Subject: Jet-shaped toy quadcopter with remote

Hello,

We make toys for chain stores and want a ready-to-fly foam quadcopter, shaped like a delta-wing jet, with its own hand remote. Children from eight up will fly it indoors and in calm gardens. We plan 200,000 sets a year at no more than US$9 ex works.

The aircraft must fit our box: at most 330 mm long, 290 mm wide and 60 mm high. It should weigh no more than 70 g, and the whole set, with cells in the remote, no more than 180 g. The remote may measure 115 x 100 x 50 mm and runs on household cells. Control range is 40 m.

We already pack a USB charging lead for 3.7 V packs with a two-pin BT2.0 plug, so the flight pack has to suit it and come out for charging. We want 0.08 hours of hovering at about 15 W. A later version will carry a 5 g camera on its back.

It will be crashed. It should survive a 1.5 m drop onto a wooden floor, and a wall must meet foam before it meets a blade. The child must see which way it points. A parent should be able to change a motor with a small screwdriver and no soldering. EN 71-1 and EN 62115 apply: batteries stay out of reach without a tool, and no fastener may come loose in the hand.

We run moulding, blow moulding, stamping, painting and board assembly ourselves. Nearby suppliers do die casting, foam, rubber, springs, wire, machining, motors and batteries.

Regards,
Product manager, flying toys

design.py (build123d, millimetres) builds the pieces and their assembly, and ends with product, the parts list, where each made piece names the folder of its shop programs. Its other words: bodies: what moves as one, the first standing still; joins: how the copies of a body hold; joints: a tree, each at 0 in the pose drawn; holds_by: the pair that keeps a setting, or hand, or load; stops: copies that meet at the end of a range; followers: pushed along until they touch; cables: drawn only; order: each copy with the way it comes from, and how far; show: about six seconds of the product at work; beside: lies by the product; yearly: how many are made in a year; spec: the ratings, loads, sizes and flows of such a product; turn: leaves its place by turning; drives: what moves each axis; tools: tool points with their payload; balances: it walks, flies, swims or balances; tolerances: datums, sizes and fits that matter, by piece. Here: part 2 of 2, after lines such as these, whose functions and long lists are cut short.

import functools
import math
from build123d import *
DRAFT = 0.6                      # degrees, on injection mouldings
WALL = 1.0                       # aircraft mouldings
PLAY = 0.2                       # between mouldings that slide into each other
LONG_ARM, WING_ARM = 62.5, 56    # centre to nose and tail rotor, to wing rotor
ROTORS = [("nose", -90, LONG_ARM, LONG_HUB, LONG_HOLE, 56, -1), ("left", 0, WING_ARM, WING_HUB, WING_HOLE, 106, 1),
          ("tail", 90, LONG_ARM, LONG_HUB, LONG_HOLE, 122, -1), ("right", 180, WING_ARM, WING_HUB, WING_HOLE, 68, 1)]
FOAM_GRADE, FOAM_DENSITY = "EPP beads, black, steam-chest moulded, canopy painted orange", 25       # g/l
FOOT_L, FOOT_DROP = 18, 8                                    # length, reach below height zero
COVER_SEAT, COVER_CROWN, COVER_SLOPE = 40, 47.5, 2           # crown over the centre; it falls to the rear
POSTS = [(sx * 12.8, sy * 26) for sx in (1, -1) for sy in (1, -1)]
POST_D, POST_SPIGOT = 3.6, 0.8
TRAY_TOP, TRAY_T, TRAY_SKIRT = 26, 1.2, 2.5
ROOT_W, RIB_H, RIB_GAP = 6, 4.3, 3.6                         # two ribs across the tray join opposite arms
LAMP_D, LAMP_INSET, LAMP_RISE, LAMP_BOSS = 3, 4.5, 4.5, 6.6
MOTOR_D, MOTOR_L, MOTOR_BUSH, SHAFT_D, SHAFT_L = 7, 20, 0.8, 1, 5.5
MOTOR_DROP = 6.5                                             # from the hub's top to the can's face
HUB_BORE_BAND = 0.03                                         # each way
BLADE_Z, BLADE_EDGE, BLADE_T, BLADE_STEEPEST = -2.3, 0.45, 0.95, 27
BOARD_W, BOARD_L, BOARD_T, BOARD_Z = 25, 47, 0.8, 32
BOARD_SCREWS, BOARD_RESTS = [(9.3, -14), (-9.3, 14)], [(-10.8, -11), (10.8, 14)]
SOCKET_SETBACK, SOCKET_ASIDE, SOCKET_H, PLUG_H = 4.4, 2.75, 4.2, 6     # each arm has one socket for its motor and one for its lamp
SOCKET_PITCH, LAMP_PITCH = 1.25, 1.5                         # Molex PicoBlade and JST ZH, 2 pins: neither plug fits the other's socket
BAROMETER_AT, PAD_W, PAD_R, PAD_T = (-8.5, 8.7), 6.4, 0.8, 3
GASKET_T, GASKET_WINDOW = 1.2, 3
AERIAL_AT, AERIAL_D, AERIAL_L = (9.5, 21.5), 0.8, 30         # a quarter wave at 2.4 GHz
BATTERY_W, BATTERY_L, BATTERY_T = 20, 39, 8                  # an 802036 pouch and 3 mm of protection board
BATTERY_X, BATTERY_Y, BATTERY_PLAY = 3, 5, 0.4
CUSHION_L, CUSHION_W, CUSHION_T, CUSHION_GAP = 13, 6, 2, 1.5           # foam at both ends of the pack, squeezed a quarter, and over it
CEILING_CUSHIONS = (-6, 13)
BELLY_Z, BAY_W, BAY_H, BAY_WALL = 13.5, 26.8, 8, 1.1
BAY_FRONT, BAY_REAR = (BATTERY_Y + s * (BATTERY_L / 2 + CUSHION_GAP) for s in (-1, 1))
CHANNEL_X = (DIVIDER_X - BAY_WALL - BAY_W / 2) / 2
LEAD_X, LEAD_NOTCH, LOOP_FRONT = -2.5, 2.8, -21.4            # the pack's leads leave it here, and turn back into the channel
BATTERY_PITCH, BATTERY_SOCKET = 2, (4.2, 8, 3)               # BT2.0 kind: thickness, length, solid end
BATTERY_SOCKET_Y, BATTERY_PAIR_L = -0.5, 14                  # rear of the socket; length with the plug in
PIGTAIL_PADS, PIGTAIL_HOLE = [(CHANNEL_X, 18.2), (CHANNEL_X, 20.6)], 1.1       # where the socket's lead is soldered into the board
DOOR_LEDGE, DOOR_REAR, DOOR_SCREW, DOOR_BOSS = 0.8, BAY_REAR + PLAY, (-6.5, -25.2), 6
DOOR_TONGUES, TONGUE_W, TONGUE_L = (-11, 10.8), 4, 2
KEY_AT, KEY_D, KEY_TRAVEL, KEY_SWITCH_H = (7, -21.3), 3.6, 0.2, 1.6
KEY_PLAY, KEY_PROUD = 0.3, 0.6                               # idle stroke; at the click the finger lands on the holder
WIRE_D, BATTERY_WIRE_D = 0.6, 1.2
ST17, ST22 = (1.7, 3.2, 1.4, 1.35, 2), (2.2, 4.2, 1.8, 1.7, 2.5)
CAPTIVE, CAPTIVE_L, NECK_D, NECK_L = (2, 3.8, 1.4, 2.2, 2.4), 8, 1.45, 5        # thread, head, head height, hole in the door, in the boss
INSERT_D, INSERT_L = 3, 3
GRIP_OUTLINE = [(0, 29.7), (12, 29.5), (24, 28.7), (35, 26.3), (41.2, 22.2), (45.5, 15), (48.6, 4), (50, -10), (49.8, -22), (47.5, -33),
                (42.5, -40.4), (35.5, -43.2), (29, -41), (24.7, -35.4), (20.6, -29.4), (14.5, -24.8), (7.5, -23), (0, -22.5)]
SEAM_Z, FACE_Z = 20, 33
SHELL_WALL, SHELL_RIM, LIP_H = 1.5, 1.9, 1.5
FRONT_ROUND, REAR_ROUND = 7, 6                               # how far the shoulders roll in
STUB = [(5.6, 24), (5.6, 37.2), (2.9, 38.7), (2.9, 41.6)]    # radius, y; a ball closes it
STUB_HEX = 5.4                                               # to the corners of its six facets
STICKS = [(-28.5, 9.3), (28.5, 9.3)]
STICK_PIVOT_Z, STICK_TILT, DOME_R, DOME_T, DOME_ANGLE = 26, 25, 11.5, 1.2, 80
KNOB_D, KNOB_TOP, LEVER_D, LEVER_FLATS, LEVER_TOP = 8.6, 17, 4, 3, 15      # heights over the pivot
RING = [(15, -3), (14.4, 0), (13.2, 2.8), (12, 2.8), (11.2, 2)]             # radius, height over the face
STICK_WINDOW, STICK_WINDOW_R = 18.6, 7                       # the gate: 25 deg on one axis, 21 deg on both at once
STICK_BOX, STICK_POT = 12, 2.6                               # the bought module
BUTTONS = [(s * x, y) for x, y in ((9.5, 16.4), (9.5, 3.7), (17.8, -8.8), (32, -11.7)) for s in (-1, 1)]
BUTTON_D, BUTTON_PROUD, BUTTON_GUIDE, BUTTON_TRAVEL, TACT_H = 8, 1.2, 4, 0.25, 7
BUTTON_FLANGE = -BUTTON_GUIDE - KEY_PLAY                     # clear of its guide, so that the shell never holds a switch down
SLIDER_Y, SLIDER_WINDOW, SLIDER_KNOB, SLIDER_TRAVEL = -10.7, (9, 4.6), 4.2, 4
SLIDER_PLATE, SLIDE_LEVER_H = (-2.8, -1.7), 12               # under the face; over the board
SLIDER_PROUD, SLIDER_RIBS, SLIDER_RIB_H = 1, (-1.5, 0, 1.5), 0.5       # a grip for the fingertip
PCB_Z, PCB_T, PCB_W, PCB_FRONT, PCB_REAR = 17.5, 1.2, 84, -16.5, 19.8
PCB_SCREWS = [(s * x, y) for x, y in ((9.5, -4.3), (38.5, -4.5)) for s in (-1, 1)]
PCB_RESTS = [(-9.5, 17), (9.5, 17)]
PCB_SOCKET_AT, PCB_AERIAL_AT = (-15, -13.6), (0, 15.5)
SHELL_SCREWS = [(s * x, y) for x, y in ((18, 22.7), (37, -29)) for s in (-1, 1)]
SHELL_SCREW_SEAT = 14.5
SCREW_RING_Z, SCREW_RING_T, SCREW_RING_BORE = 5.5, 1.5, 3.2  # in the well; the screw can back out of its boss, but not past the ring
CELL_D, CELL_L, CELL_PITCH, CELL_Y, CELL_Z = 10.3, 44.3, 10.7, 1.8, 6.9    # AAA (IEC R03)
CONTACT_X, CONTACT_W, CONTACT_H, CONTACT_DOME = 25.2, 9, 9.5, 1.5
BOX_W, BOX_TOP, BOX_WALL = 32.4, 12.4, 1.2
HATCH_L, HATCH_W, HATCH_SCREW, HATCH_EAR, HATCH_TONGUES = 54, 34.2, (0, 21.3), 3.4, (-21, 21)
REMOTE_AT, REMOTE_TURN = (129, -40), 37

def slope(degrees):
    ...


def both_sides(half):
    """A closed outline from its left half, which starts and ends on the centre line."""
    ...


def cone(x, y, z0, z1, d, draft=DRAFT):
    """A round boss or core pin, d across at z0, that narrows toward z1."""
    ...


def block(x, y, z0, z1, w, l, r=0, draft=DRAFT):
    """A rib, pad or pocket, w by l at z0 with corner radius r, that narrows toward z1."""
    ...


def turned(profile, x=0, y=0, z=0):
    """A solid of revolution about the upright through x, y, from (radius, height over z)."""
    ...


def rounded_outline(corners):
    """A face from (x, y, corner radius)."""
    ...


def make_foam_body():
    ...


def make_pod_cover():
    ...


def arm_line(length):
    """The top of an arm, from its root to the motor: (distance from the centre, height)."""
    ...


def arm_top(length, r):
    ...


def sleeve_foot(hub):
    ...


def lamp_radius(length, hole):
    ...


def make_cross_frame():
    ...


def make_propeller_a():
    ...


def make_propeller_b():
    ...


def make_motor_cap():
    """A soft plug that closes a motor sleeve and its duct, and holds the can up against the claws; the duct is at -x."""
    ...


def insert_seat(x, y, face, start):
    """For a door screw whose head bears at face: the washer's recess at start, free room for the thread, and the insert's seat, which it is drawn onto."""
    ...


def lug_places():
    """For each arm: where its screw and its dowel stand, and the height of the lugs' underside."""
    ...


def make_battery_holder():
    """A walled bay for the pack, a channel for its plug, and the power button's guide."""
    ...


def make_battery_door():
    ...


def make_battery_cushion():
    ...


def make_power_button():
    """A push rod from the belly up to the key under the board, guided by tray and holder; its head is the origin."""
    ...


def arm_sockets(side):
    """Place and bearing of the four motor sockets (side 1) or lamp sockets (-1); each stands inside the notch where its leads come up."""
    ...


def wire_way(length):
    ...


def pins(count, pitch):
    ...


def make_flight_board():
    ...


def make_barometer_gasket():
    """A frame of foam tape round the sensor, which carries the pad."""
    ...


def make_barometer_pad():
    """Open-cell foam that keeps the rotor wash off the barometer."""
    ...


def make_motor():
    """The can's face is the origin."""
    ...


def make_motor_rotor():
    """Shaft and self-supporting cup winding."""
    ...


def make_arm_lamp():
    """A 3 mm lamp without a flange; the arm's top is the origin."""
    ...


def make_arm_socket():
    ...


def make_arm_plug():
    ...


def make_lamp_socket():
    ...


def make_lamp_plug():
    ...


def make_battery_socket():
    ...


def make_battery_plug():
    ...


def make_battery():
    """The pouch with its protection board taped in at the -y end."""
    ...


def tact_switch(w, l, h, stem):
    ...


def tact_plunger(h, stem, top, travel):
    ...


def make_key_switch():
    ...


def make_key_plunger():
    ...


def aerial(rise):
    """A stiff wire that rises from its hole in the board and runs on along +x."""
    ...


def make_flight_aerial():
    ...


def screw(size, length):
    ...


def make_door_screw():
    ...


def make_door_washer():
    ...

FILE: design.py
def make_door_insert():
    with BuildPart() as part:
        add(cone(0, 0, 0, -INSERT_L, INSERT_D, 0))
        add(cone(0, 0, 0, -INSERT_L, CAPTIVE[0], 0), mode=Mode.SUBTRACT)
    return part.part


# ---------------------------------------------------------------- remote

@functools.cache
def grip_points():
    """Points round the remote's outline, each with its inward direction."""
    curve = Edge.make_spline([Vector(p) for p in both_sides(GRIP_OUTLINE)], periodic=True)
    return [(curve @ (k / 64), (curve % (k / 64)).cross(Vector(0, 0, 1))) for k in range(64)]


def grip_loft(rows):
    """A solid through the outline, set in by so much at each height: rows of (inset, z)."""
    ring = lambda inset, z: Edge.make_spline([p + inward * inset + Vector(0, 0, z) for p, inward in grip_points()], periodic=True, parameters=list(range(65)))
    return Solid.make_loft([Wire([ring(*row)]) for row in rows])


def shell_rows(end, roll, rim=0):
    """From the seam to the flat face at end, over a rounded shoulder."""
    angles = [math.radians(a) for a in (0, 14, 28, 42, 56, 70, 84)]
    lean = 0.5
    return [(rim + lean * math.sin(a) + (roll - rim - lean) * (1 - math.cos(a)) / (1 - math.cos(angles[-1])), SEAM_Z + (end - SEAM_Z) * math.sin(a) / math.sin(angles[-1])) for a in angles]


def stub(wall=0):
    """The aerial stub, or the room in it."""
    tip_r, tip_y = STUB[-1][0] - wall, STUB[-1][1]
    side = [(r - wall, y - wall * (k in (0, 1, 2))) for k, (r, y) in enumerate(STUB)]
    with BuildPart() as part:
        with BuildSketch(Plane.XY.offset(SEAM_Z)):
            with BuildLine():
                Polyline((0, tip_y + tip_r), (0, side[0][1]), *side)
                RadiusArc(side[-1], (0, tip_y + tip_r), -tip_r)
            make_face()
        revolve(axis=Axis((0, 0, SEAM_Z), (0, 1, 0)))
        with BuildSketch(Plane.XZ):
            with Locations((0, SEAM_Z)):
                RegularPolygon(STUB_HEX - wall / math.cos(math.pi / 6), 6)
        extrude(amount=-tip_y - 2 * tip_r, mode=Mode.INTERSECT)
    return part.part


def face_openings():
    """Stick windows, button holes, lamp hole and slider window."""
    ceiling = FACE_Z - SHELL_WALL
    return [*[block(x, y, FACE_Z, FACE_Z + 4, STICK_WINDOW, STICK_WINDOW, STICK_WINDOW_R, 0) for x, y in STICKS],
            *[cone(x, y, FACE_Z - BUTTON_GUIDE, FACE_Z + 0.1, BUTTON_D + 2 * PLAY + 0.1) for x, y in BUTTONS],
            cone(0, 0, ceiling, FACE_Z + 0.1, LAMP_D + PLAY, 0), block(0, SLIDER_Y, ceiling, FACE_Z + 0.1, *SLIDER_WINDOW, 0.5, 0)]


def make_remote_front():
    ceiling, pilot = FACE_Z - SHELL_WALL, ST22[3]
    with BuildPart() as part:
        add(grip_loft(shell_rows(FACE_Z, FRONT_ROUND)))
        add(stub())
        split(bisect_by=Plane.XY.offset(SEAM_Z))
        for x, y in STICKS:
            add(turned(RING, x, y, FACE_Z))
        with BuildPart(mode=Mode.PRIVATE) as room:
            add(grip_loft([(SHELL_RIM - 0.1, SEAM_Z - 2.5), *shell_rows(ceiling, FRONT_ROUND + 0.3, SHELL_RIM)]))
            for x, y in STICKS:
                add(turned([(12.9, -4.5), (12.7, -1.4), (11.7, 0.9)], x, y, FACE_Z))
            for x, y in BUTTONS:
                add(cone(x, y, FACE_Z, FACE_Z - BUTTON_GUIDE, BUTTON_D + 2.6), mode=Mode.SUBTRACT)
        add(room.part, mode=Mode.SUBTRACT)
        add(grip_loft([(0.95, SEAM_Z - 1), (0.98, SEAM_Z + LIP_H + PLAY)]), mode=Mode.SUBTRACT)      # rebate for the lip
        add(stub(SHELL_WALL), mode=Mode.SUBTRACT)
        for places, foot, floor in ((PCB_SCREWS, PCB_Z + PCB_T, ceiling), (SHELL_SCREWS, SHELL_SCREW_SEAT + SHELL_WALL, ceiling - 0.5)):
            for x, y in places:
                with BuildPart(mode=Mode.PRIVATE) as boss:
                    add(cone(x, y, FACE_Z, foot, 4.9, 1))
                    add(grip_loft([(1, SEAM_Z - 6), *shell_rows(FACE_Z - 0.7, FRONT_ROUND, 1)]), mode=Mode.INTERSECT)
                    add(cone(x, y, foot, floor, pilot + 0.05), mode=Mode.SUBTRACT)
                add(boss.part)
        add(face_openings(), mode=Mode.SUBTRACT)
    return part.part


def hatch_outline(gap):
    with BuildSketch() as sketch:
        with Locations((0, CELL_Y)):
            RectangleRounded(HATCH_L + 2 * gap, HATCH_W + 2 * gap, 1.5 + gap)
        with Locations((HATCH_SCREW[0], HATCH_SCREW[1] - 2)):
            SlotCenterToCenter(4, 6.4 + 2 * gap, rotation=90)
    return sketch.sketch


def contact_places():
    """End of the box, middle and width of the four contacts: plus, bridge, bridge, minus."""
    wide = CONTACT_W + CELL_PITCH
    return [(1, CELL_Y - CELL_PITCH, CONTACT_W), (-1, CELL_Y - CELL_PITCH / 2, wide), (1, CELL_Y + CELL_PITCH / 2, wide), (-1, CELL_Y + CELL_PITCH, CONTACT_W)]


def tongue_ways():
    """x, y, width and length of the gaps in the box's side, which take the door's tongues."""
    return [(x, CELL_Y - BOX_W / 2 - 1.6, TONGUE_W + 0.8, 4.4) for x in HATCH_TONGUES]


def tab_slits():
    return [(end * (CONTACT_X + 0.5), y, 1, 3) for end, y, w in contact_places() if w == CONTACT_W]


def make_remote_rear():
    """With the box for three AAA cells, which opens to the back."""
    _, head, _, _, clear = ST22
    roof, seat = BOX_TOP + BOX_WALL, SHELL_SCREW_SEAT
    with BuildPart() as part:
        add(grip_loft(shell_rows(0, REAR_ROUND)))
        add(stub())
        split(bisect_by=Plane.XY.offset(SEAM_Z), keep=Keep.BOTTOM)
        add(grip_loft([(1.15, SEAM_Z - 0.5), (1.2, SEAM_Z + LIP_H)]))
        with BuildPart(mode=Mode.PRIVATE) as room:
            add(grip_loft([(SHELL_RIM + 0.15, SEAM_Z + 4), *shell_rows(SHELL_WALL, REAR_ROUND + 0.8, SHELL_RIM + 0.3)]))
            add(block(0, CELL_Y, 0, roof, 2 * (CONTACT_X + 1.1 + BOX_WALL) + 0.3, BOX_W + 2 * BOX_WALL + 0.3, 1), mode=Mode.SUBTRACT)
            add(block(0, CELL_Y, 0, 2 * SHELL_WALL, HATCH_L + 3, HATCH_W + 2.6, 2), mode=Mode.SUBTRACT)
            add(block(*HATCH_SCREW, 0, HATCH_EAR + SHELL_WALL, 9.6, 9.6, 3), mode=Mode.SUBTRACT)
            add(block(HATCH_SCREW[0], HATCH_SCREW[1] - 0.6, 0, HATCH_EAR - WALL + CAPTIVE_L, DOOR_BOSS + 0.2, DOOR_BOSS + 1.2, 2.5), mode=Mode.SUBTRACT)
            for x, y in SHELL_SCREWS:
                by_wall = y > 0
                add(block(x, y + by_wall, 0, seat + SHELL_WALL + 1, head + 3.8, head + 3.8 + 5 * by_wall, 3.5), mode=Mode.SUBTRACT)
            for x, y in PCB_RESTS:
                add(cone(x, y, roof - 0.5, PCB_Z, 2.2), mode=Mode.SUBTRACT)
        add(room.part, mode=Mode.SUBTRACT)
        add(stub(SHELL_WALL), mode=Mode.SUBTRACT)
        with BuildSketch():
            add(hatch_outline(PLAY))
        extrude(amount=SHELL_WALL, mode=Mode.SUBTRACT)
        add(block(HATCH_SCREW[0], HATCH_SCREW[1] - 0.5, 0, HATCH_EAR, 6.7, 7.7, 3.3), mode=Mode.SUBTRACT)
        add(insert_seat(*HATCH_SCREW, HATCH_EAR - WALL, HATCH_EAR), mode=Mode.SUBTRACT)
        add(block(0, CELL_Y, 1, BOX_TOP, 2 * CONTACT_X - 2, BOX_W + 0.2, 0.5), mode=Mode.SUBTRACT)
        for end, y, w in contact_places():      # T-slots
            add(block(end * (CONTACT_X + 0.55), y, 1, CELL_Z + CONTACT_H / 2, 1.2, w + 0.4, draft=0.5), mode=Mode.SUBTRACT)
            add(block(end * (CONTACT_X - 0.5), y, 1, CELL_Z + CONTACT_H / 2, 2, w - 1.2, draft=0.5), mode=Mode.SUBTRACT)
        for x, y, w, l in tab_slits():
            add(block(x, y, BOX_TOP - 1, roof + 1, w, l, draft=0), mode=Mode.SUBTRACT)
        for x, y, w, l in tongue_ways():
            add(block(x, y, roof + 1, SHELL_WALL, w + 0.3, l + 0.3), mode=Mode.SUBTRACT)
        for x, y in SHELL_SCREWS:
            add(cone(x, y, -1, seat, head + 1.1), mode=Mode.SUBTRACT)
            add(cone(x, y, seat, seat + 4, clear, 0), mode=Mode.SUBTRACT)
            add(cone(x, y, seat + SHELL_WALL + 1.01, seat + SHELL_WALL, 5.2, 15), mode=Mode.SUBTRACT)       # seat for the front shell's boss
    return part.part


def make_screw_ring():
    """Glued into the well of a shell screw, it lets a driver through but not the screw's head."""
    with BuildPart() as part:
        add(cone(0, 0, 0, SCREW_RING_T, ST22[1] + 1 - 2 * (SCREW_RING_Z + 1) * slope(DRAFT)))
        add(cone(0, 0, 0, SCREW_RING_T, SCREW_RING_BORE), mode=Mode.SUBTRACT)
    return part.part


def make_remote_door():
    _, head, _, clear, _ = CAPTIVE
    edge = CELL_Y - HATCH_W / 2
    with BuildPart() as part:
        with BuildSketch():
            add(hatch_outline(0))
        extrude(amount=SHELL_WALL)
        add(cone(*HATCH_SCREW, SHELL_WALL, HATCH_EAR, 6.3))
        add(cone(*HATCH_SCREW, 0, HATCH_EAR - WALL, head + 0.5), mode=Mode.SUBTRACT)
        add(cone(*HATCH_SCREW, 0, HATCH_EAR, clear, 0), mode=Mode.SUBTRACT)
        for x in HATCH_TONGUES:
            with BuildSketch(Plane.YZ.offset(x)):
                Polygon((edge + 2, SHELL_WALL), (edge + 2, 2.9), (edge - TONGUE_L, 2.9), (edge - TONGUE_L, 2), (edge - TONGUE_L + 0.5, SHELL_WALL + 0.1),
                        (edge, SHELL_WALL + 0.1), (edge, SHELL_WALL), align=None)
            extrude(amount=TONGUE_W / 2, both=True)
    return part.part


def lever_section(less=0):
    with BuildSketch() as sketch:
        Circle(LEVER_D / 2 - less)
        Rectangle(LEVER_FLATS - 2 * less, LEVER_D + 1, mode=Mode.INTERSECT)
    return sketch.sketch


def make_stick_cap():
    """A dome with its thumb knob; the pivot is the origin."""
    with BuildPart() as part:
        Sphere(DOME_R)
        add(cone(0, 0, DOME_R - 2, KNOB_TOP, KNOB_D + 0.1))
        fillet(part.edges().sort_by(Axis.Z)[-1], 0.7)
        fillet([e for e in part.edges() if e.is_closed and DOME_R - 2 < e.center().Z < DOME_R - 0.1], 0.5)
        Sphere(DOME_R - DOME_T, mode=Mode.SUBTRACT)
        split(bisect_by=Plane.XY.offset(DOME_R * math.cos(math.radians(DOME_ANGLE))))
        with Locations((0, 0, KNOB_TOP + 8.4)):
            Sphere(9, mode=Mode.SUBTRACT)
        with BuildSketch():
            add(lever_section(0.02))
        extrude(amount=LEVER_TOP, mode=Mode.SUBTRACT)
        add(cone(0, 0, DOME_R - DOME_T - 0.6, DOME_R - DOME_T + 0.9, LEVER_D + 0.9, 30), mode=Mode.SUBTRACT)
    return part.part


def make_face_button():
    """A hollow cap with a flange, and a pin that stands on its switch; the remote's face is the origin."""
    pin_foot = PCB_Z + PCB_T + TACT_H - FACE_Z
    with BuildPart() as part:
        add(cone(0, 0, BUTTON_FLANGE, BUTTON_PROUD, BUTTON_D + 0.05))
        fillet(part.edges().sort_by(Axis.Z)[-1], 0.7)
        add(cone(0, 0, BUTTON_FLANGE - 1, BUTTON_FLANGE, BUTTON_D + 1.8, 0))
        add(cone(0, 0, BUTTON_FLANGE - 1, 0, BUTTON_D - 2), mode=Mode.SUBTRACT)
        add(cone(0, 0, 0, pin_foot, 1.9))
    return part.part


def make_slider():
    """It sits on the end of the switch's lever; the remote's face over the lever is the origin."""
    under, plate = SLIDER_PLATE
    lever_top, wide = PCB_Z + PCB_T + SLIDE_LEVER_H - FACE_Z, SLIDER_WINDOW[1] - 2 * PLAY
    with BuildPart() as part:
        add(block(0, 0, under, plate, SLIDER_WINDOW[0] + SLIDER_TRAVEL + 1.6, SLIDER_WINDOW[1] + 1.4, 0.8, 0))
        add(block(0, 0, plate, SLIDER_PROUD, SLIDER_KNOB, wide, 0.5))
        for x in SLIDER_RIBS:
            add(block(x, 0, SLIDER_PROUD, SLIDER_PROUD + SLIDER_RIB_H, 0.9, wide - 0.6, draft=20))
        add(block(0, 0, under, lever_top - 5, 4.4, 4.4, 0.6))
        add(block(0, 0, lever_top - 5, lever_top, 2.2, 2.2), mode=Mode.SUBTRACT)
        add(block(0, 0, lever_top - 5, lever_top - 4.6, 2.7, 2.7, draft=35), mode=Mode.SUBTRACT)
    return part.part


def stick_pins():
    """Three pins of each potentiometer, then the four legs of the frame."""
    out = STICK_BOX / 2 + STICK_POT / 2 + 0.5
    return [*[(out, v) for v in pins(3, 2.5)], *[(v, -out) for v in pins(3, 2.5)], *[(u, v) for u in (-5, 5) for v in (-5, 5)]]


def remote_board_outline():
    with BuildSketch() as sketch:
        add(rounded_outline([(-PCB_W / 2, PCB_FRONT, 2), (PCB_W / 2, PCB_FRONT, 2), (PCB_W / 2, PCB_REAR, 8), (-PCB_W / 2, PCB_REAR, 8)]))
    return sketch.sketch


def make_remote_board():
    with BuildPart() as part:
        with BuildSketch():
            add(remote_board_outline())
            with Locations(*PCB_SCREWS):
                Circle(ST22[4] / 2, mode=Mode.SUBTRACT)
            with Locations(*STICKS), Locations(*stick_pins()):
                Circle(0.5, mode=Mode.SUBTRACT)
            with Locations(*[(x, SLIDER_Y) for x in pins(3, SLIDER_TRAVEL)], PCB_AERIAL_AT):
                Circle(0.5, mode=Mode.SUBTRACT)
            with Locations(*[(x, 0) for x in pins(2, 2.54)]):
                Circle(0.45, mode=Mode.SUBTRACT)
            with Locations(PCB_SOCKET_AT), Locations(*[(0, v) for v in pins(2, SOCKET_PITCH)]):
                Circle(0.25, mode=Mode.SUBTRACT)
        extrude(amount=PCB_T)
    return part.part


# ---------------------------------------------------------------- bought for the remote

def make_stick_module():
    """Frame and two potentiometers; the pivot is the origin."""
    base = PCB_Z + PCB_T - STICK_PIVOT_Z
    with BuildPart() as part:
        add(block(0, 0, base, 3.5, STICK_BOX, STICK_BOX, 1, 0))
        add(block((STICK_BOX + STICK_POT) / 2, 0, base, 2.5, STICK_POT, 8.6, draft=0))
        add(block(0, -(STICK_BOX + STICK_POT) / 2, base, 2.5, 8.6, STICK_POT, draft=0))
        add(block(0, 0, base + 2, 4, 9.6, 9.6, 0.5, 0), mode=Mode.SUBTRACT)
        Cylinder(1.05, STICK_BOX - 0.9, rotation=(0, 90, 0), mode=Mode.SUBTRACT)
        for x, y in stick_pins():
            add(cone(x, y, base, base - PCB_T - 1.5, 0.8, 0))
    return part.part


def make_stick_gimbal():
    with BuildPart() as part:
        Box(9.4, 6.6, 3)
        Cylinder(1, STICK_BOX - 1, rotation=(0, 90, 0))
        Box(5.6, 4.2, 4, mode=Mode.SUBTRACT)
        Cylinder(0.8, 7, rotation=(90, 0, 0), mode=Mode.SUBTRACT)
    return part.part


def make_stick_lever():
    with BuildPart() as part:
        Cylinder(0.75, 6.4, rotation=(90, 0, 0))
        Cylinder(LEVER_FLATS / 2, LEVER_D, rotation=(90, 0, 0))
        with BuildSketch():
            add(lever_section())
        extrude(amount=LEVER_TOP)
        chamfer(part.edges().group_by(Axis.Z)[-1], 0.3)
    return part.part


def make_button_switch():
    return tact_switch(4.5, 4.5, 3, 2.4)


def make_button_plunger():
    return tact_plunger(3, 2.4, TACT_H, BUTTON_TRAVEL)


def make_slide_switch():
    with BuildPart() as part:
        add(block(0, 0, 0, 5, 12, 5, draft=0))
        add(block(0, 0, 2, 4.5, 5 + SLIDER_TRAVEL, 3.6, draft=0), mode=Mode.SUBTRACT)
        add(block(0, 0, 4, 6, 2.2 + SLIDER_TRAVEL, 2.2, draft=0), mode=Mode.SUBTRACT)
        for x in pins(3, SLIDER_TRAVEL):
            add(cone(x, 0, 0, -PCB_T - 1.5, 0.8, 0))
    return part.part


def make_slide_lever():
    with BuildPart() as part:
        add(block(0, 0, 2.05, 4.45, 5, 3.5, draft=0))
        add(block(0, 0, 4.45, SLIDE_LEVER_H, 2, 2, draft=0))
    return part.part


def make_remote_lamp():
    """A 3 mm lamp on long legs; the board's top is the origin."""
    tip = FACE_Z + 0.8 - PCB_Z - PCB_T
    with BuildPart() as part:
        add(cone(0, 0, tip - 4.2, tip, LAMP_D, 0))
        fillet(part.edges().sort_by(Axis.Z)[-1], LAMP_D / 2 - 0.1)
        add(cone(0, 0, tip - 5.2, tip - 4.2, LAMP_D + 0.8, 0))
        for x in pins(2, 2.54):
            add(cone(x, 0, tip - 5.2, -PCB_T - 1.5, 0.6, 0))
    return part.part


def make_remote_aerial():
    return aerial(1.8)


def make_cell_socket():
    """Side entry, lying on z = 0 with its mouth toward +x."""
    with BuildPart() as part:
        add(block(1.8, 0, 0, 3.4, 5.4, 4.25, draft=0))
        add(block(2.9, 0, 0.5, 2.9, 3.2, 3.25, draft=0), mode=Mode.SUBTRACT)
        add(block(3.3, 0, 2.5, 3.4, 2.4, 1.1, draft=0), mode=Mode.SUBTRACT)
        for y in pins(2, SOCKET_PITCH):
            add(cone(0, y, 0, -2, 0.4, 0))
    return part.part


def make_cell_plug():
    with BuildPart() as part:
        add(block(3.8, 0, 0.49, 2.91, 5, 3.27, draft=0))
        add(block(4.3, 0, 2.91, 3.3, 4, 0.9, draft=0))
    return part.part


def make_cell():
    """AAA, minus end at the origin."""
    with BuildPart() as part:
        Cylinder(CELL_D / 2, CELL_L - 1.2, align=(Align.CENTER, Align.CENTER, Align.MIN))
        chamfer(part.edges().filter_by(GeomType.CIRCLE), 0.4)
        add(cone(0, 0, CELL_L - 1.2, CELL_L, 3.7, 0))
    return part.part


def contact(dome=None, spring=None):
    """A barbed plate at x = 0 that faces -x, with a dome for a cell's plus and a conical spring for its minus at these y; a single one has a solder tab."""
    single, coil = None in (dome, spring), 2 * CONTACT_X - CONTACT_DOME - CELL_L + 0.3      # drawn 0.3 into the cell; 8 long when free
    width = CONTACT_W + CELL_PITCH * (not single)
    with BuildPart() as part:
        add(block(0.2, 0, -CONTACT_H / 2, CONTACT_H / 2, 0.4, width, draft=0))
        for side in (1, -1):
            add(block(0.83, side * (width / 2 - 0.6), -1, 1, 0.94, 0.8, draft=0))
        if single:
            add(block(0.2, 0, CONTACT_H / 2, BOX_TOP + BOX_WALL + 1.8 - CELL_Z, 0.4, 2.4, draft=0))
        if dome is not None:
            add(Solid.make_cone(2.4, 1.6, CONTACT_DOME, Plane((0, dome, 0), z_dir=(-1, 0, 0))))
        if spring is not None:
            turns, wire = 4, 0.5
            path = [Vector(0.1 - (coil - wire / 2 + 0.1) * t, spring + (3.2 - 1.5 * t) * math.cos(2 * math.pi * turns * t), (3.2 - 1.5 * t) * math.sin(2 * math.pi * turns * t)) for t in [k / 48 for k in range(49)]]
            line = Edge.make_spline(path)
            add(Solid.sweep(Face(Wire.make_circle(wire / 2, Plane(line @ 0, z_dir=line % 0))), Wire([line]), is_frenet=True))
    return part.part


def make_plus_contact():
    return contact(dome=0)


def make_minus_contact():
    return contact(spring=0)


def make_bridge_contact():
    return contact(dome=CELL_PITCH / 2, spring=-CELL_PITCH / 2)


# ---------------------------------------------------------------- places

AIRCRAFT = Location((0, 0, FOOT_DROP))
REMOTE = Location((*REMOTE_AT, 0), (0, 0, REMOTE_TURN))
BOARD_TOP, PCB_TOP = BOARD_Z + BOARD_T, PCB_Z + PCB_T
CELL_END = CONTACT_X - CONTACT_DOME - CELL_L
UPSIDE_DOWN = (180, 0, 0)
PLUG_Z = BELLY_Z + WALL + BATTERY_PITCH / 2 + 2              # the battery's plug and socket lie on the door


def on_aircraft(x, y, z, turn=(0, 0, 0)):
    return AIRCRAFT * Location((x, y, z), turn)


def on_remote(x, y, z, turn=(0, 0, 0)):
    return REMOTE * Location((x, y, z), turn)


def on_arm(rotor, r, z, turn=0):
    return AIRCRAFT * Rotation(0, 0, rotor[1]) * Location((r, 0, z), (0, 0, turn))


def at_motor(rotor):
    return on_arm(rotor, rotor[2], rotor[3] - MOTOR_DROP)


def at_hub(rotor):
    return on_arm(rotor, rotor[2], rotor[3], rotor[5] - rotor[1])


def at_lamp(rotor):
    r = lamp_radius(rotor[2], rotor[4])
    return on_arm(rotor, r, arm_top(rotor[2], r))

def cushion_places():
    """On the bay's front stop and rear wall, and under the tray."""
    middle = BELLY_Z + BAY_H - CUSHION_W / 2 - PLAY
    return [on_aircraft(BATTERY_X + 3, BAY_FRONT, middle, (-90, 0, 90)), on_aircraft(BATTERY_X - 1.5, BAY_REAR, middle, (90, 0, 90)),
            *[on_aircraft(0, y, TRAY_TOP - TRAY_T, UPSIDE_DOWN) for y in CEILING_CUSHIONS]]


def at_contact(k, turn):
    end, y, _ = contact_places()[k]
    return on_remote(end * CONTACT_X, y, CELL_Z, turn)


NOSE, LEFT, TAIL, RIGHT = ROTORS

if __name__ == "__main__":
    motor, rotor, lamp, cap = make_motor(), make_motor_rotor(), make_arm_lamp(), make_motor_cap()
    prop_a, prop_b, arm_socket, arm_plug = make_propeller_a(), make_propeller_b(), make_arm_socket(), make_arm_plug()
    short_screw, long_screw, small_screw = screw(ST17, 6.5), screw(ST17, 10), screw(ST17, 4.5)
    remote_screw, door_screw, washer, insert = screw(ST22, 6.5), make_door_screw(), make_door_washer(), make_door_insert()
    screw_ring = make_screw_ring()
    lamp_socket, lamp_plug, cushion = make_lamp_socket(), make_lamp_plug(), make_battery_cushion()
    module, gimbal, lever, stick_cap = make_stick_module(), make_stick_gimbal(), make_stick_lever(), make_stick_cap()
    button, switch, plunger, bridge, cell = make_face_button(), make_button_switch(), make_button_plunger(), make_bridge_contact(), make_cell()
    assembly = Compound(children=[
        AIRCRAFT * make_cross_frame(),  # Cross frame
        AIRCRAFT * make_foam_body(),  # Foam body
        AIRCRAFT * make_pod_cover(),  # Pod cover
        *[on_aircraft(x, y, COVER_SEAT + POST_SPIGOT + WALL) * short_screw for x, y in POSTS],  # Cover screw
        *[at_motor(r) * motor for r in (NOSE, TAIL)],  # Motor A
        *[at_motor(r) * rotor for r in (NOSE, TAIL)],  # Motor A rotor
        *[at_motor(r) * motor for r in (LEFT, RIGHT)],  # Motor B
        *[at_motor(r) * rotor for r in (LEFT, RIGHT)],  # Motor B rotor
        *[at_hub(r) * prop_a for r in (NOSE, TAIL)],  # Propeller A
        *[at_hub(r) * prop_b for r in (LEFT, RIGHT)],  # Propeller B
        *[on_arm(r, r[2], sleeve_foot(r[3])) * cap for r in ROTORS],  # Motor cap
        at_lamp(NOSE) * lamp,  # Green lamp
        at_lamp(TAIL) * lamp,  # Red lamp
        *[at_lamp(r) * lamp for r in (LEFT, RIGHT)],  # Blue lamp
        on_aircraft(0, 0, BOARD_Z) * make_flight_board(),  # Flight board
        *[on_aircraft(x, y, BOARD_TOP) * small_screw for x, y in BOARD_SCREWS],  # Board screw
        *[on_aircraft(x, y, BOARD_TOP, (0, 0, a)) * arm_socket for x, y, a in arm_sockets(1)],  # Arm socket
        *[on_aircraft(x, y, BOARD_TOP, (0, 0, a)) * arm_plug for x, y, a in arm_sockets(1)],  # Arm plug
        *[on_aircraft(x, y, BOARD_TOP, (0, 0, a)) * lamp_socket for x, y, a in arm_sockets(-1)],  # Lamp socket
        *[on_aircraft(x, y, BOARD_TOP, (0, 0, a)) * lamp_plug for x, y, a in arm_sockets(-1)],  # Lamp plug
        on_aircraft(*BAROMETER_AT, BOARD_TOP) * make_barometer_gasket(),  # Barometer gasket
        on_aircraft(*BAROMETER_AT, BOARD_TOP + GASKET_T) * make_barometer_pad(),  # Barometer pad
        on_aircraft(*AERIAL_AT, BOARD_TOP, (0, 0, -108)) * make_flight_aerial(),  # Flight aerial
        on_aircraft(*KEY_AT, BOARD_Z, UPSIDE_DOWN) * make_key_switch(),  # Key switch
        on_aircraft(*KEY_AT, BOARD_Z, UPSIDE_DOWN) * make_key_plunger(),  # Key plunger
        on_aircraft(*KEY_AT, BOARD_Z - KEY_SWITCH_H - KEY_PLAY) * make_power_button(),  # Power button
        on_aircraft(CHANNEL_X, BATTERY_SOCKET_Y, PLUG_Z, (90, 0, 0)) * make_battery_socket(),  # Battery socket
        on_aircraft(CHANNEL_X, BATTERY_SOCKET_Y, PLUG_Z, (90, 0, 0)) * make_battery_plug(),  # Battery plug
        on_aircraft(BATTERY_X, BATTERY_Y, BELLY_Z + WALL) * make_battery(),  # Battery
        *[place * cushion for place in cushion_places()],  # Battery cushion
        AIRCRAFT * make_battery_holder(),  # Battery holder
        *[on_aircraft(*place, BELLY_Z, UPSIDE_DOWN) * long_screw for place, *_ in lug_places()],  # Holder screw
        AIRCRAFT * make_battery_door(),  # Battery door
        on_aircraft(*DOOR_SCREW, BELLY_Z, UPSIDE_DOWN) * door_screw,  # Door screw
        on_aircraft(*DOOR_SCREW, BELLY_Z + CAPTIVE_L) * insert,  # Door insert-1
        on_aircraft(*DOOR_SCREW, BELLY_Z + WALL) * washer,  # Door washer-1
        REMOTE * make_remote_front(),  # Remote front
        REMOTE * make_remote_rear(),  # Remote rear
        *[on_remote(x, y, SHELL_SCREW_SEAT, UPSIDE_DOWN) * remote_screw for x, y in SHELL_SCREWS],  # Shell screw
        *[on_remote(x, y, SCREW_RING_Z) * screw_ring for x, y in SHELL_SCREWS],  # Screw ring
        on_remote(0, 0, PCB_Z) * make_remote_board(),  # Remote board
        *[on_remote(x, y, PCB_Z, UPSIDE_DOWN) * remote_screw for x, y in PCB_SCREWS],  # Remote board screw
        *[on_remote(x, y, STICK_PIVOT_Z) * module for x, y in STICKS],  # Stick module
        *[on_remote(x, y, STICK_PIVOT_Z) * gimbal for x, y in STICKS],  # Stick gimbal
        *[on_remote(x, y, STICK_PIVOT_Z) * lever for x, y in STICKS],  # Stick lever
        *[on_remote(x, y, STICK_PIVOT_Z) * stick_cap for x, y in STICKS],  # Stick cap
        *[on_remote(x, y, PCB_TOP) * switch for x, y in BUTTONS],  # Button switch
        *[on_remote(x, y, PCB_TOP) * plunger for x, y in BUTTONS],  # Button plunger
        *[on_remote(x, y, FACE_Z) * button for x, y in BUTTONS],  # Face button
        on_remote(0, SLIDER_Y, PCB_TOP) * make_slide_switch(),  # Slide switch
        on_remote(-SLIDER_TRAVEL / 2, SLIDER_Y, PCB_TOP) * make_slide_lever(),  # Slide lever
        on_remote(-SLIDER_TRAVEL / 2, SLIDER_Y, FACE_Z) * make_slider(),  # Slider
        on_remote(0, 0, PCB_TOP) * make_remote_lamp(),  # Remote lamp
        on_remote(*PCB_AERIAL_AT, PCB_TOP, (0, 0, 90)) * make_remote_aerial(),  # Remote aerial
        on_remote(*PCB_SOCKET_AT, PCB_Z, UPSIDE_DOWN) * make_cell_socket(),  # Cell socket
        on_remote(*PCB_SOCKET_AT, PCB_Z, UPSIDE_DOWN) * make_cell_plug(),  # Cell plug
        at_contact(0, (0, 0, 0)) * make_plus_contact(),  # Plus contact
        at_contact(1, (0, 180, 0)) * bridge,  # Bridge contact-1
        at_contact(2, (0, 0, 0)) * bridge,  # Bridge contact-2
        at_contact(3, (0, 0, 180)) * make_minus_contact(),  # Minus contact
        *[on_remote(way * CELL_END, CELL_Y + y, CELL_Z, (0, way * 90, 0)) * cell for way, y in zip((1, -1, 1), pins(3, CELL_PITCH))],  # Cell
        REMOTE * make_remote_door(),  # Remote door
        on_remote(*HATCH_SCREW, HATCH_EAR - WALL, UPSIDE_DOWN) * door_screw,  # Remote door screw
        on_remote(*HATCH_SCREW, HATCH_EAR - WALL + CAPTIVE_L) * insert,  # Door insert-2
        on_remote(*HATCH_SCREW, HATCH_EAR) * washer,  # Door washer-2
    ])


# ---------------------------------------------------------------- wiring

def xyz(place, point=(0, 0, 0)):
    return [round(v, 3) for v in (place * Pos(*point)).position]


def way(place, direction):
    return [round(b - a, 3) for a, b in zip(xyz(place), xyz(place, direction))]


def lead(place, corners, d, colour):
    """A wire through these corners, bent at three and a half times its diameter."""
    points = [Vector(c) for c in corners]
    runs = [(b - a).normalized() for a, b in zip(points, points[1:])]
    stations = [(points[0], runs[0])]
    for corner, before, after in zip(points[1:], runs, runs[1:]):
        back = 3.5 * d * math.tan(math.radians(before.get_angle(after)) / 2)
        for station in ((corner - before * back, before), (corner + after * back, after)):
            if (station[0] - stations[-1][0]).length > d:
                stations.append(station)
    stations = stations[:-1 if (points[-1] - stations[-1][0]).length < d else None] + [(points[-1], runs[-1])]
    return {"d": d, "finish": f"{colour} plastic", "through": [["airframe", xyz(place, p), way(place, u)] for p, u in stations]}


def arm_leads(rotor):
    """The motor's pair, through the channel's clips, and the lamp's pair above it; each rises through the tray to a plug of its own."""
    _, bearing, length, hub, hole, _, sense = rotor
    line, tail, lamp_r, duct = arm_line(length), hub - MOTOR_DROP - MOTOR_L, lamp_radius(length, hole), length - 6.3
    top, over, socket_r = arm_top(length, lamp_r), BOARD_TOP + PLUG_H + 2.3, wire_way(length) - SOCKET_SETBACK
    wing, root = length == WING_ARM, line[0][0]
    dip = [(line[4][0] - 0.6, line[4][1] - 3.2), (line[3][0] - 0.4, top - 4.2)] if wing else [(lamp_r + 1, top - 4.2)]
    motor = [(length - 2, tail), (length - 2, tail - 2.2), (duct, tail - 2.2), (duct, line[-1][1] - 3.2), *dip]
    lamp = [(lamp_r, top - WALL - 0.3), (lamp_r, top - 3.4)]
    leads = []
    for side, pitch, start, colours in ((1, SOCKET_PITCH, motor, ("red", "blue") if sense < 0 else ("white", "black")), (-1, LAMP_PITCH, lamp, ("grey", "orange"))):
        rise, high = wire_way(length) - side * 0.35, TRAY_TOP - TRAY_T - 0.8 - side * 0.35
        run = [*start, (root + (9 if wing else 7), start[-1][1]), (root + 2, high), (rise, high), (rise, TRAY_TOP + RIB_H + 0.5)]
        for v, pin, colour in zip(pins(2, WIRE_D + 0.02), pins(2, pitch), colours):
            y = side * SOCKET_ASIDE + pin
            end = [(rise, y, over - 4), (rise, y, over), (socket_r, y, over), (socket_r, y, BOARD_TOP + PLUG_H)]
            leads.append(lead(AIRCRAFT * Rotation(0, 0, bearing), [(r, v, z) for r, z in run] + end, WIRE_D, colour))
    return leads


def battery_leads():
    """From the pack to its plug, and from the socket to the board. With the pack out, the socket hangs 12 to 20 mm below the belly."""
    turn, leads = LOOP_FRONT + BATTERY_WIRE_D, []
    for v, (_, pad), colour in zip(pins(2, BATTERY_PITCH)[::-1], PIGTAIL_PADS, ("red", "black")):
        z = PLUG_Z + v
        leads.append(lead(AIRCRAFT, [(LEAD_X, BATTERY_Y - BATTERY_L / 2, z), (LEAD_X, turn, z), (CHANNEL_X, turn, z), (CHANNEL_X, BATTERY_SOCKET_Y - BATTERY_PAIR_L, z)], BATTERY_WIRE_D, colour))
        leads.append(lead(AIRCRAFT, [(CHANNEL_X, BATTERY_SOCKET_Y, z), (CHANNEL_X, pad, z), (CHANNEL_X, pad, BOARD_Z)], BATTERY_WIRE_D, colour))
    return leads


def cell_leads():
    """Both have a loop, so that the rear shell can be lifted and the plug drawn."""
    (x, y), mouth, low, near = PCB_SOCKET_AT, PCB_Z - 1.7, BOX_TOP + BOX_WALL + 0.7, SOCKET_PITCH / 2
    plus = [(x + 6.3, y - near, mouth), (x + 7.5, y - near, mouth), (x + 13, y - near, low), (13, y - near, low), (13, CELL_Y + 4, low),
            (20, CELL_Y + 4, low), (20, CELL_Y - CELL_PITCH, low), (CONTACT_X, CELL_Y - CELL_PITCH, low)]
    minus = [(x + 6.3, y + near, mouth), (x + 7.5, y + near, mouth), (x + 13, y + near, low), (4, y + near, low), (4, CELL_Y + CELL_PITCH, low), (-CONTACT_X, CELL_Y + CELL_PITCH, low)]
    return [lead(REMOTE, plus, 0.8, "red"), lead(REMOTE, minus, 0.8, "black")]


# ---------------------------------------------------------------- product

def copies(name, count):
    return [f"{name}-{k + 1}" for k in range(count)]


def made(folder, material, finish, **more):
    return {"folder": folder, "material": material, "finish": finish, **more}


def bought(name, material, finish, grams, **more):
    return {"bought": name, "material": material, "finish": finish, "grams": grams, **more}


def put(names, direction, travel):
    return {"put": names, "from": direction, "travel": travel}


UP, DOWN = [0, 0, 1], [0, 0, -1]
BLACK, GREY = "#1b1b1d plastic", "#46484c plastic"
MOTOR = "coreless motor 720, 7 x 20 mm, 3.7 V, 0.52 ohm, 1.5 A rated, 2 A at most, 57000 rpm, "
STICK = "two-axis potentiometer joystick, 10k, self-centring"
TACT, KEY = "tactile switch 4.5 x 4.5 x 7, 1.6 N", "tactile switch 3 x 2.5 x 1.6, 1.5 N"
SLIDE = "slide switch SPDT with detent, 4 mm travel, 0.5 A"
CAPTIVE_SCREW = bought("captive screw M2 x 8, pan head, necked", "steel", "blackened steel", 0.2,
                       threads=[{"male": True, "d": CAPTIVE[0], "pitch": 0.4, "from": [0, 0, -NECK_L], "to": [0, 0, -CAPTIVE_L]}])
DRIVEN = [("A", 1), ("B", 1), ("A", 2), ("B", 2)]            # hand and copy of each rotor's motor and propeller
LAMPS = ["Green lamp-1", "Blue lamp-1", "Red lamp-1", "Blue lamp-2"]
CONTACTS = ["Plus contact-1", "Bridge contact-1", "Bridge contact-2", "Minus contact-1"]
ON_FLIGHT_BOARD = [*copies("Arm socket", 4), *copies("Lamp socket", 4), "Flight aerial-1", "Key switch-1"]
ON_REMOTE_BOARD = [*copies("Stick module", 2), *copies("Button switch", 8), "Slide switch-1", "Remote lamp-1", "Remote aerial-1", "Cell socket-1"]
SPOOL_UP, FLYING = 1440, 14400


def spin(degrees):
    return {f"{name} rotor": degrees for name, *_ in ROTORS}


product = {
    "name": "Foam delta-wing quadcopter with remote",
    "yearly": 200000,
    "pieces": {
        "Foam body": made("foam_body", "foam", BLACK, grade=FOAM_GRADE, grams_per_litre=FOAM_DENSITY),
        "Cross frame": made("cross_frame", "ABS", BLACK),
        "Pod cover": made("pod_cover", "ABS", "#2a2b2e plastic"),
        "Battery holder": made("battery_holder", "ABS", BLACK),
        "Battery door": made("battery_door", "ABS", BLACK),
        "Power button": made("power_button", "ABS", BLACK),
        "Battery cushion": made("battery_cushion", "foam", "black foam"),
        "Motor cap": made("motor_cap", "TPE", "black rubber"),
        "Propeller A": made("propeller_a", "PP", "#2a2b2e plastic"),
        "Propeller B": made("propeller_b", "PP", "#2a2b2e plastic"),
        "Flight board": made("flight_board", "FR4", "green"),
        "Barometer gasket": made("barometer_gasket", "foam", "black foam"),
        "Barometer pad": made("barometer_pad", "foam", "dark grey foam"),
        "Remote front": made("remote_front", "ABS", GREY),
        "Remote rear": made("remote_rear", "ABS", GREY),
        "Remote door": made("remote_door", "ABS", GREY),
        "Stick cap": made("stick_cap", "ABS", "#34363a plastic"),
        "Face button": made("face_button", "ABS", "#3c3e42 plastic"),
        "Slider": made("slider", "ABS", "#34363a plastic"),
        "Screw ring": made("screw_ring", "ABS", GREY),
        "Remote board": made("remote_board", "FR4", "green"),
        "Motor A": bought(MOTOR + "clockwise", "steel", "nickel", 2.5),
        "Motor A rotor": bought(MOTOR + "clockwise", "steel", "steel", 0.8),
        "Motor B": bought(MOTOR + "anticlockwise", "steel", "nickel", 2.5),
        "Motor B rotor": bought(MOTOR + "anticlockwise", "steel", "steel", 0.8),
        "Green lamp": bought("LED 3 mm green, flangeless, with leads", "PC", "#7be02a plastic", 0.1),
        "Red lamp": bought("LED 3 mm red, flangeless, with leads", "PC", "#ff2a3c plastic", 0.1),
        "Blue lamp": bought("LED 3 mm blue, flangeless, with leads", "PC", "#3f7dff plastic", 0.1),
        "Arm socket": bought("PicoBlade 1.25 mm socket, 2 pins, 2.5 A", "PA6", "white plastic", 0.06),
        "Arm plug": bought("PicoBlade 1.25 mm plug, 2 pins, 2.5 A", "PA6", "white plastic", 0.04),
        "Lamp socket": bought("JST ZH 1.5 mm socket, 2 pins, 1 A", "PA6", "white plastic", 0.07),
        "Lamp plug": bought("JST ZH 1.5 mm plug, 2 pins, 1 A", "PA6", "white plastic", 0.04),
        "Battery socket": bought("BT2.0 battery socket on a 35 mm lead, 2 pins, 9 A", "PA6", "white plastic", 0.2),
        "Battery plug": bought("BT2.0 battery plug, 2 pins, 9 A", "PA6", "white plastic", 0.2),
        "Battery": bought("lithium polymer battery 802036, 3.7 V 380 mAh 25C, with protection board and thermistor, 39 mm overall", "aluminium", "silver", 10),
        "Key switch": bought(KEY, "PA6", "steel", 0.02),
        "Key plunger": bought(KEY, "PA6", "black plastic", 0.005),
        "Flight aerial": bought("wire aerial 2.4 GHz, 30 mm", "copper", "white plastic", 0.08),
        "Cover screw": {"bought": "TAPPING 1.7x6.5", "finish": "blackened steel"},
        "Holder screw": {"bought": "TAPPING 1.7x10", "finish": "blackened steel"},
        "Board screw": {"bought": "TAPPING 1.7x4.5"},
        "Door screw": CAPTIVE_SCREW,
        "Door washer": bought("nylon retaining washer for M2, 1.55 x 4 x 0.5", "PA6", "white plastic", 0.006, flexible=True),
        "Door insert": {"bought": "INSERT M2x3"},
        "Shell screw": {"bought": "TAPPING 2.2x6.5"},
        "Remote board screw": {"bought": "TAPPING 2.2x6.5"},
        "Remote door screw": CAPTIVE_SCREW,
        "Stick module": bought(STICK, "steel", "steel", 3.2),
        "Stick gimbal": bought(STICK, "acetal (POM)", "white plastic", 0.2),
        "Stick lever": bought(STICK, "acetal (POM)", "black plastic", 0.3),
        "Button switch": bought(TACT, "PA6", "black plastic", 0.1),
        "Button plunger": bought(TACT, "PA6", "black plastic", 0.03),
        "Slide switch": bought(SLIDE, "steel", "steel", 0.6),
        "Slide lever": bought(SLIDE, "acetal (POM)", "black plastic", 0.1),
        "Remote lamp": bought("LED 3 mm red, long legs", "PC", "#f04a28 plastic", 0.15),
        "Remote aerial": bought("wire aerial 2.4 GHz, 30 mm", "copper", "white plastic", 0.08),
        "Cell socket": bought("PicoBlade 1.25 mm socket, 2 pins, side entry", "PA6", "white plastic", 0.08),
        "Cell plug": bought("PicoBlade 1.25 mm plug, 2 pins", "PA6", "white plastic", 0.04),
        "Plus contact": bought("AAA battery contact, dome with solder tab", "spring steel", "nickel", 0.4),
        "Minus contact": bought("AAA battery contact, coil spring with solder tab", "spring steel", "nickel", 0.4, flexible=True),
        "Bridge contact": bought("AAA battery contact, dome and coil spring", "spring steel", "nickel", 0.8, flexible=True),
        "Cell": {"bought": "CELL AAA"},
    },
    "bodies": {
        "airframe": ["Cross frame-1"],
        **{f"{name} rotor": [f"Motor {hand} rotor-{k}", f"Propeller {hand}-{k}"] for (name, *_), (hand, k) in zip(ROTORS, DRIVEN)},
        "power key": ["Power button-1"],
        "key plunger": ["Key plunger-1"],
        **{f"gimbal {k}": [f"Stick gimbal-{k}"] for k in (1, 2)},
        **{f"stick {k}": [f"Stick lever-{k}", f"Stick cap-{k}"] for k in (1, 2)},
        **{f"button {k}": [f"Face button-{k}", f"Button plunger-{k}"] for k in range(1, 9)},
        "slider": ["Slider-1", "Slide lever-1"],
    },
    "joins": [
        *[[f"Motor {hand}-{k}", "Cross frame-1", "press"] for hand, k in DRIVEN],
        *[[f"Propeller {hand}-{k}", f"Motor {hand} rotor-{k}", "press"] for hand, k in DRIVEN],
        *[[name, "Cross frame-1", "glue"] for name in LAMPS],
        *[[name, "Cross frame-1", "press"] for name in copies("Motor cap", 4)],
        *[[name, "Flight board-1", "solder"] for name in ON_FLIGHT_BOARD],
        # Plugs hold by the friction locks of their housings, and come off by hand
        *[[f"{kind} plug-{k}", f"{kind} socket-{k}", "press"] for kind in ("Arm", "Lamp") for k in range(1, 5)],
        ["Battery plug-1", "Battery socket-1", "press"],
        *[[name, "Battery holder-1" if k < 2 else "Cross frame-1", "glue"] for k, name in enumerate(copies("Battery cushion", 4))],
        ["Door insert-1", "Battery holder-1", "press"],
        ["Door insert-2", "Remote rear-1", "press"],
        *[[name, "Remote rear-1", "glue"] for name in copies("Screw ring", 4)],
        ["Barometer gasket-1", "Flight board-1", "glue"],
        ["Barometer pad-1", "Barometer gasket-1", "glue"],
        *[[name, "Remote board-1", "solder"] for name in ON_REMOTE_BOARD],
        *[[f"Stick cap-{k}", f"Stick lever-{k}", "press"] for k in (1, 2)],       # the flats turn it, and the shell's ring keeps it on
        *[[name, "Remote rear-1", "press"] for name in CONTACTS],                    # their barbs bite 0.2 into the slots
        ["Cell plug-1", "Cell socket-1", "press"],
    ],
    "joints": [
        *[{"name": f"{r[0]} rotor", "type": "hinge", "on": "airframe", "moves": f"{r[0]} rotor", "at": xyz(at_motor(r)), "axis": [0, 0, r[6]]} for r in ROTORS],
        {"name": "power key", "type": "slide", "on": "airframe", "moves": "power key", "at": xyz(on_aircraft(*KEY_AT, BOARD_Z)), "axis": UP, "range": [0, KEY_PLAY + KEY_TRAVEL]},
        {"name": "key plunger", "type": "slide", "on": "airframe", "moves": "key plunger", "at": xyz(on_aircraft(*KEY_AT, BOARD_Z)), "axis": UP, "range": [0, KEY_TRAVEL],
         "holds_by": ["Key switch-1", "Key plunger-1"]},
        *[{"name": name, "type": "hinge", "on": "airframe", "moves": f"gimbal {k}", "at": xyz(on_remote(*at, STICK_PIVOT_Z)), "axis": way(REMOTE, (-1, 0, 0)),
           "range": [-STICK_TILT, STICK_TILT], "holds_by": [f"Stick module-{k}", f"Stick gimbal-{k}"]} for k, name, at in zip((1, 2), ("throttle stick", "pitch stick"), STICKS)],
        *[{"name": name, "type": "hinge", "on": f"gimbal {k}", "moves": f"stick {k}", "at": xyz(on_remote(*at, STICK_PIVOT_Z)), "axis": way(REMOTE, (0, 1, 0)),
           "range": [-STICK_TILT, STICK_TILT], "holds_by": [f"Stick gimbal-{k}", f"Stick lever-{k}"]} for k, name, at in zip((1, 2), ("yaw stick", "roll stick"), STICKS)],
        *[{"name": f"button {k}", "type": "slide", "on": "airframe", "moves": f"button {k}", "at": xyz(on_remote(*at, FACE_Z)), "axis": DOWN, "range": [0, BUTTON_TRAVEL],
           "holds_by": [f"Button switch-{k}", f"Button plunger-{k}"]} for k, at in enumerate(BUTTONS, 1)],
        {"name": "slider", "type": "slide", "on": "airframe", "moves": "slider", "at": xyz(on_remote(0, SLIDER_Y, FACE_Z)), "axis": way(REMOTE, (1, 0, 0)),
         "range": [0, SLIDER_TRAVEL], "holds_by": ["Slide switch-1", "Slide lever-1"]},
    ],
    "followers": [{"joint": "key plunger", "between": ["Key plunger-1", "Power button-1"], "toward": -1}],
    "stops": [
        {"joint": "power key", "at": 0, "between": ["Power button-1", "Cross frame-1"]},
        {"joint": "power key", "at": KEY_PLAY + KEY_TRAVEL, "between": ["Power button-1", "Key plunger-1"]},
        {"joint": "key plunger", "at": KEY_TRAVEL, "between": ["Key plunger-1", "Key switch-1"]},
        *[{"joint": f"button {k}", "at": BUTTON_TRAVEL, "between": [f"Button plunger-{k}", f"Button switch-{k}"]} for k in range(1, 9)],
        *[{"joint": "slider", "at": at, "between": ["Slide lever-1", "Slide switch-1"]} for at in (0, SLIDER_TRAVEL)],
    ],
    # Direct drive, 0.62 mN m per A over 0.14 A idle. A propeller gives 22 g for 1.13 mN m at 32,000 rpm. Pack and plug have 0.1 ohm, each arm 0.06.
    # Hover at 60 g: 26,400 rpm, 0.77 mN m, 1.38 A. The nose rotor carries most: 0.79 mN m. With the payload all four carry 0.83, about their rating.
    # Full throttle: 90 g (1.5 times the weight) at the 2 A limit on a fresh pack, 83 g at half charge (3.83 V), 79 g at 3.7 V, where it lands.
    "drives": [{"joint": f"{name} rotor", "by": [f"Motor {hand}-{k}", f"Motor {hand} rotor-{k}"], "rated": 0.00084, "peak": 0.00115, "speed": 193000, "brake": False}
               for (name, *_), (hand, k) in zip(ROTORS, DRIVEN)],
    # The camera sits 13 mm behind the centre, to balance the aircraft.
    "tools": [{"on": "Pod cover-1", "at": xyz(on_aircraft(0, 13, COVER_CROWN - 13 * slope(COVER_SLOPE))), "payload_kg": 0.005}],
    # Only its grip on the shaft holds a propeller, so its bore is held closer than the rest of the moulding.
    "tolerances": {f"Propeller {hand}": {"features": [{"at": [0, 0, BLADE_Z], "size": [-HUB_BORE_BAND, HUB_BORE_BAND]}]} for hand in "AB"},
    "balances": True,       # it flies
    "beside": ["Remote rear-1"],
    # Aircraft rails
    #   VBAT 3.7 V from the battery (9.5 A at 25C), by its plug and the socket's 22 AWG lead to J5: 4 A in hover, 8 A at full throttle. The pack is charged outside.
    #   +3V0 from regulator U5, 50 mA: processor U1, gyro and accelerometer U2, barometer U3, radio U4. The power key SW1 starts U5; U1 then holds it on.
    #   Motors nose, left, tail, right: MOSFETs Q1 to Q4 (5 A) with freewheel diodes D1 to D4, sockets J1 to J4, the lower pair in each arm, 28 AWG, 2 A.
    #   Motor currents: shunts R31 to R34 (20 milliohm), each to an analogue input of U1, which limits the duty to 2 A a motor.
    #   Lamps: MOSFET Q5 and a resistor each, sockets J7 to J10, the upper pair in each arm, 7 to 10 mA.
    #   Stop: U1 drops the gates on the stop command, on lost signal, and when a shunt shows a blocked rotor (over 4 A in the pulses for 0.2 s; stall is 5.4 A).
    #   Resistors hold the gates low when U1 is off. No brakes or encoders.
    # Remote rails
    #   4.5 V from three AAA cells, by the contacts' two leads to J1, fuse F1, slide switch SW9 and polarity diode D3: 60 mA.
    #   +3V0 from U3 feeds processor, radio, sticks and lamp.
    "cables": [*[wire for r in ROTORS for wire in arm_leads(r)], *battery_leads(), *cell_leads()],
    "order": [
        {"put": ["Cross frame-1"]},
        put(LAMPS, DOWN, 12),
        *[put([f"Motor {hand}-{k}", f"Motor {hand} rotor-{k}"], DOWN, 35) for hand, k in DRIVEN],
        put(copies("Motor cap", 4), DOWN, 10),
        put(["Power button-1"], UP, 35),
        {"group": "flight board", "steps": [
            {"put": ["Flight board-1"]},
            put(["Key switch-1", "Key plunger-1"], DOWN, 8),
            put([*copies("Arm socket", 4), *copies("Lamp socket", 4), "Barometer gasket-1"], UP, 15),
            put(["Barometer pad-1", "Flight aerial-1"], UP, 15)]},
        put(["@flight board"], UP, 25),
        put(copies("Board screw", 2), UP, 20),
        put([*copies("Arm plug", 4), *copies("Lamp plug", 4)], UP, 15),
        put(copies("Battery cushion", 4)[2:], DOWN, 15),
        {"group": "holder", "steps": [
            {"put": ["Battery holder-1"]},
            put(["Door insert-1"], UP, 10),
            put(["Battery cushion-1"], [0, 1, 1], 12),
            put(["Battery cushion-2"], [0, -1, 1], 12)]},
        put(["@holder"], DOWN, 25),
        put(copies("Holder screw", 4), DOWN, 25),
        put(["Foam body-1"], UP, 55),
        put(["Pod cover-1"], UP, 15),
        put(copies("Cover screw", 4), UP, 15),
        put([*copies("Propeller A", 2), *copies("Propeller B", 2)], UP, 25),
        # The pack is plugged in below the belly; then it goes into its bay, and the plug into the channel.
        {"group": "battery plug", "steps": [{"put": ["Battery socket-1"]}, put(["Battery plug-1"], [0, -1, 0], 8)]},
        put(["Battery-1"], DOWN, 12),
        put(["@battery plug"], DOWN, 12),
        put(["Door washer-1"], DOWN, 12),       # the screw is driven through it, and takes it onto its neck
        {**put(["Battery door-1"], [0, -1, -0.5], 25), "turn": {"at": xyz(on_aircraft(0, DOOR_REAR + PLAY, BELLY_Z + WALL + 0.1)), "axis": [1, 0, 0], "angle": 18}},
        put(["Door screw-1"], DOWN, 20),
        put(["Remote front-1"], UP, 20),
        put([*copies("Face button", 8), "Slider-1"], DOWN, 25),
        {"group": "remote board", "steps": [
            {"put": ["Remote board-1"]},
            *[put([f"Button switch-{k}", f"Button plunger-{k}"], UP, 10) for k in range(1, 9)],
            *[put([f"Stick module-{k}", f"Stick gimbal-{k}", f"Stick lever-{k}"], UP, 15) for k in (1, 2)],
            put(["Slide switch-1", "Slide lever-1"], UP, 15),
            put(["Remote lamp-1", "Remote aerial-1"], UP, 20),
            put(["Cell socket-1"], DOWN, 10),
            put(copies("Stick cap", 2), UP, 20)]},
        put(["@remote board"], DOWN, 35),
        put(copies("Remote board screw", 4), DOWN, 15),
        put(["Cell plug-1"], way(REMOTE, (1, 0, 0)), 6),
        {"group": "remote back", "steps": [{"put": ["Remote rear-1"]}, put(["Door insert-2"], UP, 20), put(CONTACTS, DOWN, 20)]},
        put(["@remote back"], DOWN, 20),
        put(copies("Shell screw", 4), DOWN, 30),
        put(copies("Screw ring", 4), DOWN, 20),
        put([*copies("Cell", 3), "Door washer-2"], DOWN, 20),
        {**put(["Remote door-1"], way(REMOTE, (0, 1, -0.4)), 25),
         "turn": {"at": xyz(on_remote(0, CELL_Y - HATCH_W / 2 - PLAY, SHELL_WALL + 0.1)), "axis": way(REMOTE, (-1, 0, 0)), "angle": 12}},
        put(["Remote door screw-1"], DOWN, 15),
    ],
    "show": [
        {"move": {"slider": SLIDER_TRAVEL, "power key": KEY_PLAY + KEY_TRAVEL}, "seconds": 0.5},
        {"light": True, "move": {"power key": 0, "button 5": BUTTON_TRAVEL}, "seconds": 0.5},
        {"move": {**spin(SPOOL_UP), "throttle stick": 20, "button 5": 0}, "seconds": 1.5, "steady": True},
        {"move": {**spin(FLYING / 2), "throttle stick": 0, "pitch stick": 20, "roll stick": 15}, "seconds": 1.7, "steady": True},
        {"move": {**spin(FLYING), "yaw stick": 20, "pitch stick": 0, "roll stick": -15}, "seconds": 1.8, "steady": True},
    ],
    "spec": {"grams": 158, "volts": 3.7, "watts": 15, "run_hours": 0.08},
}
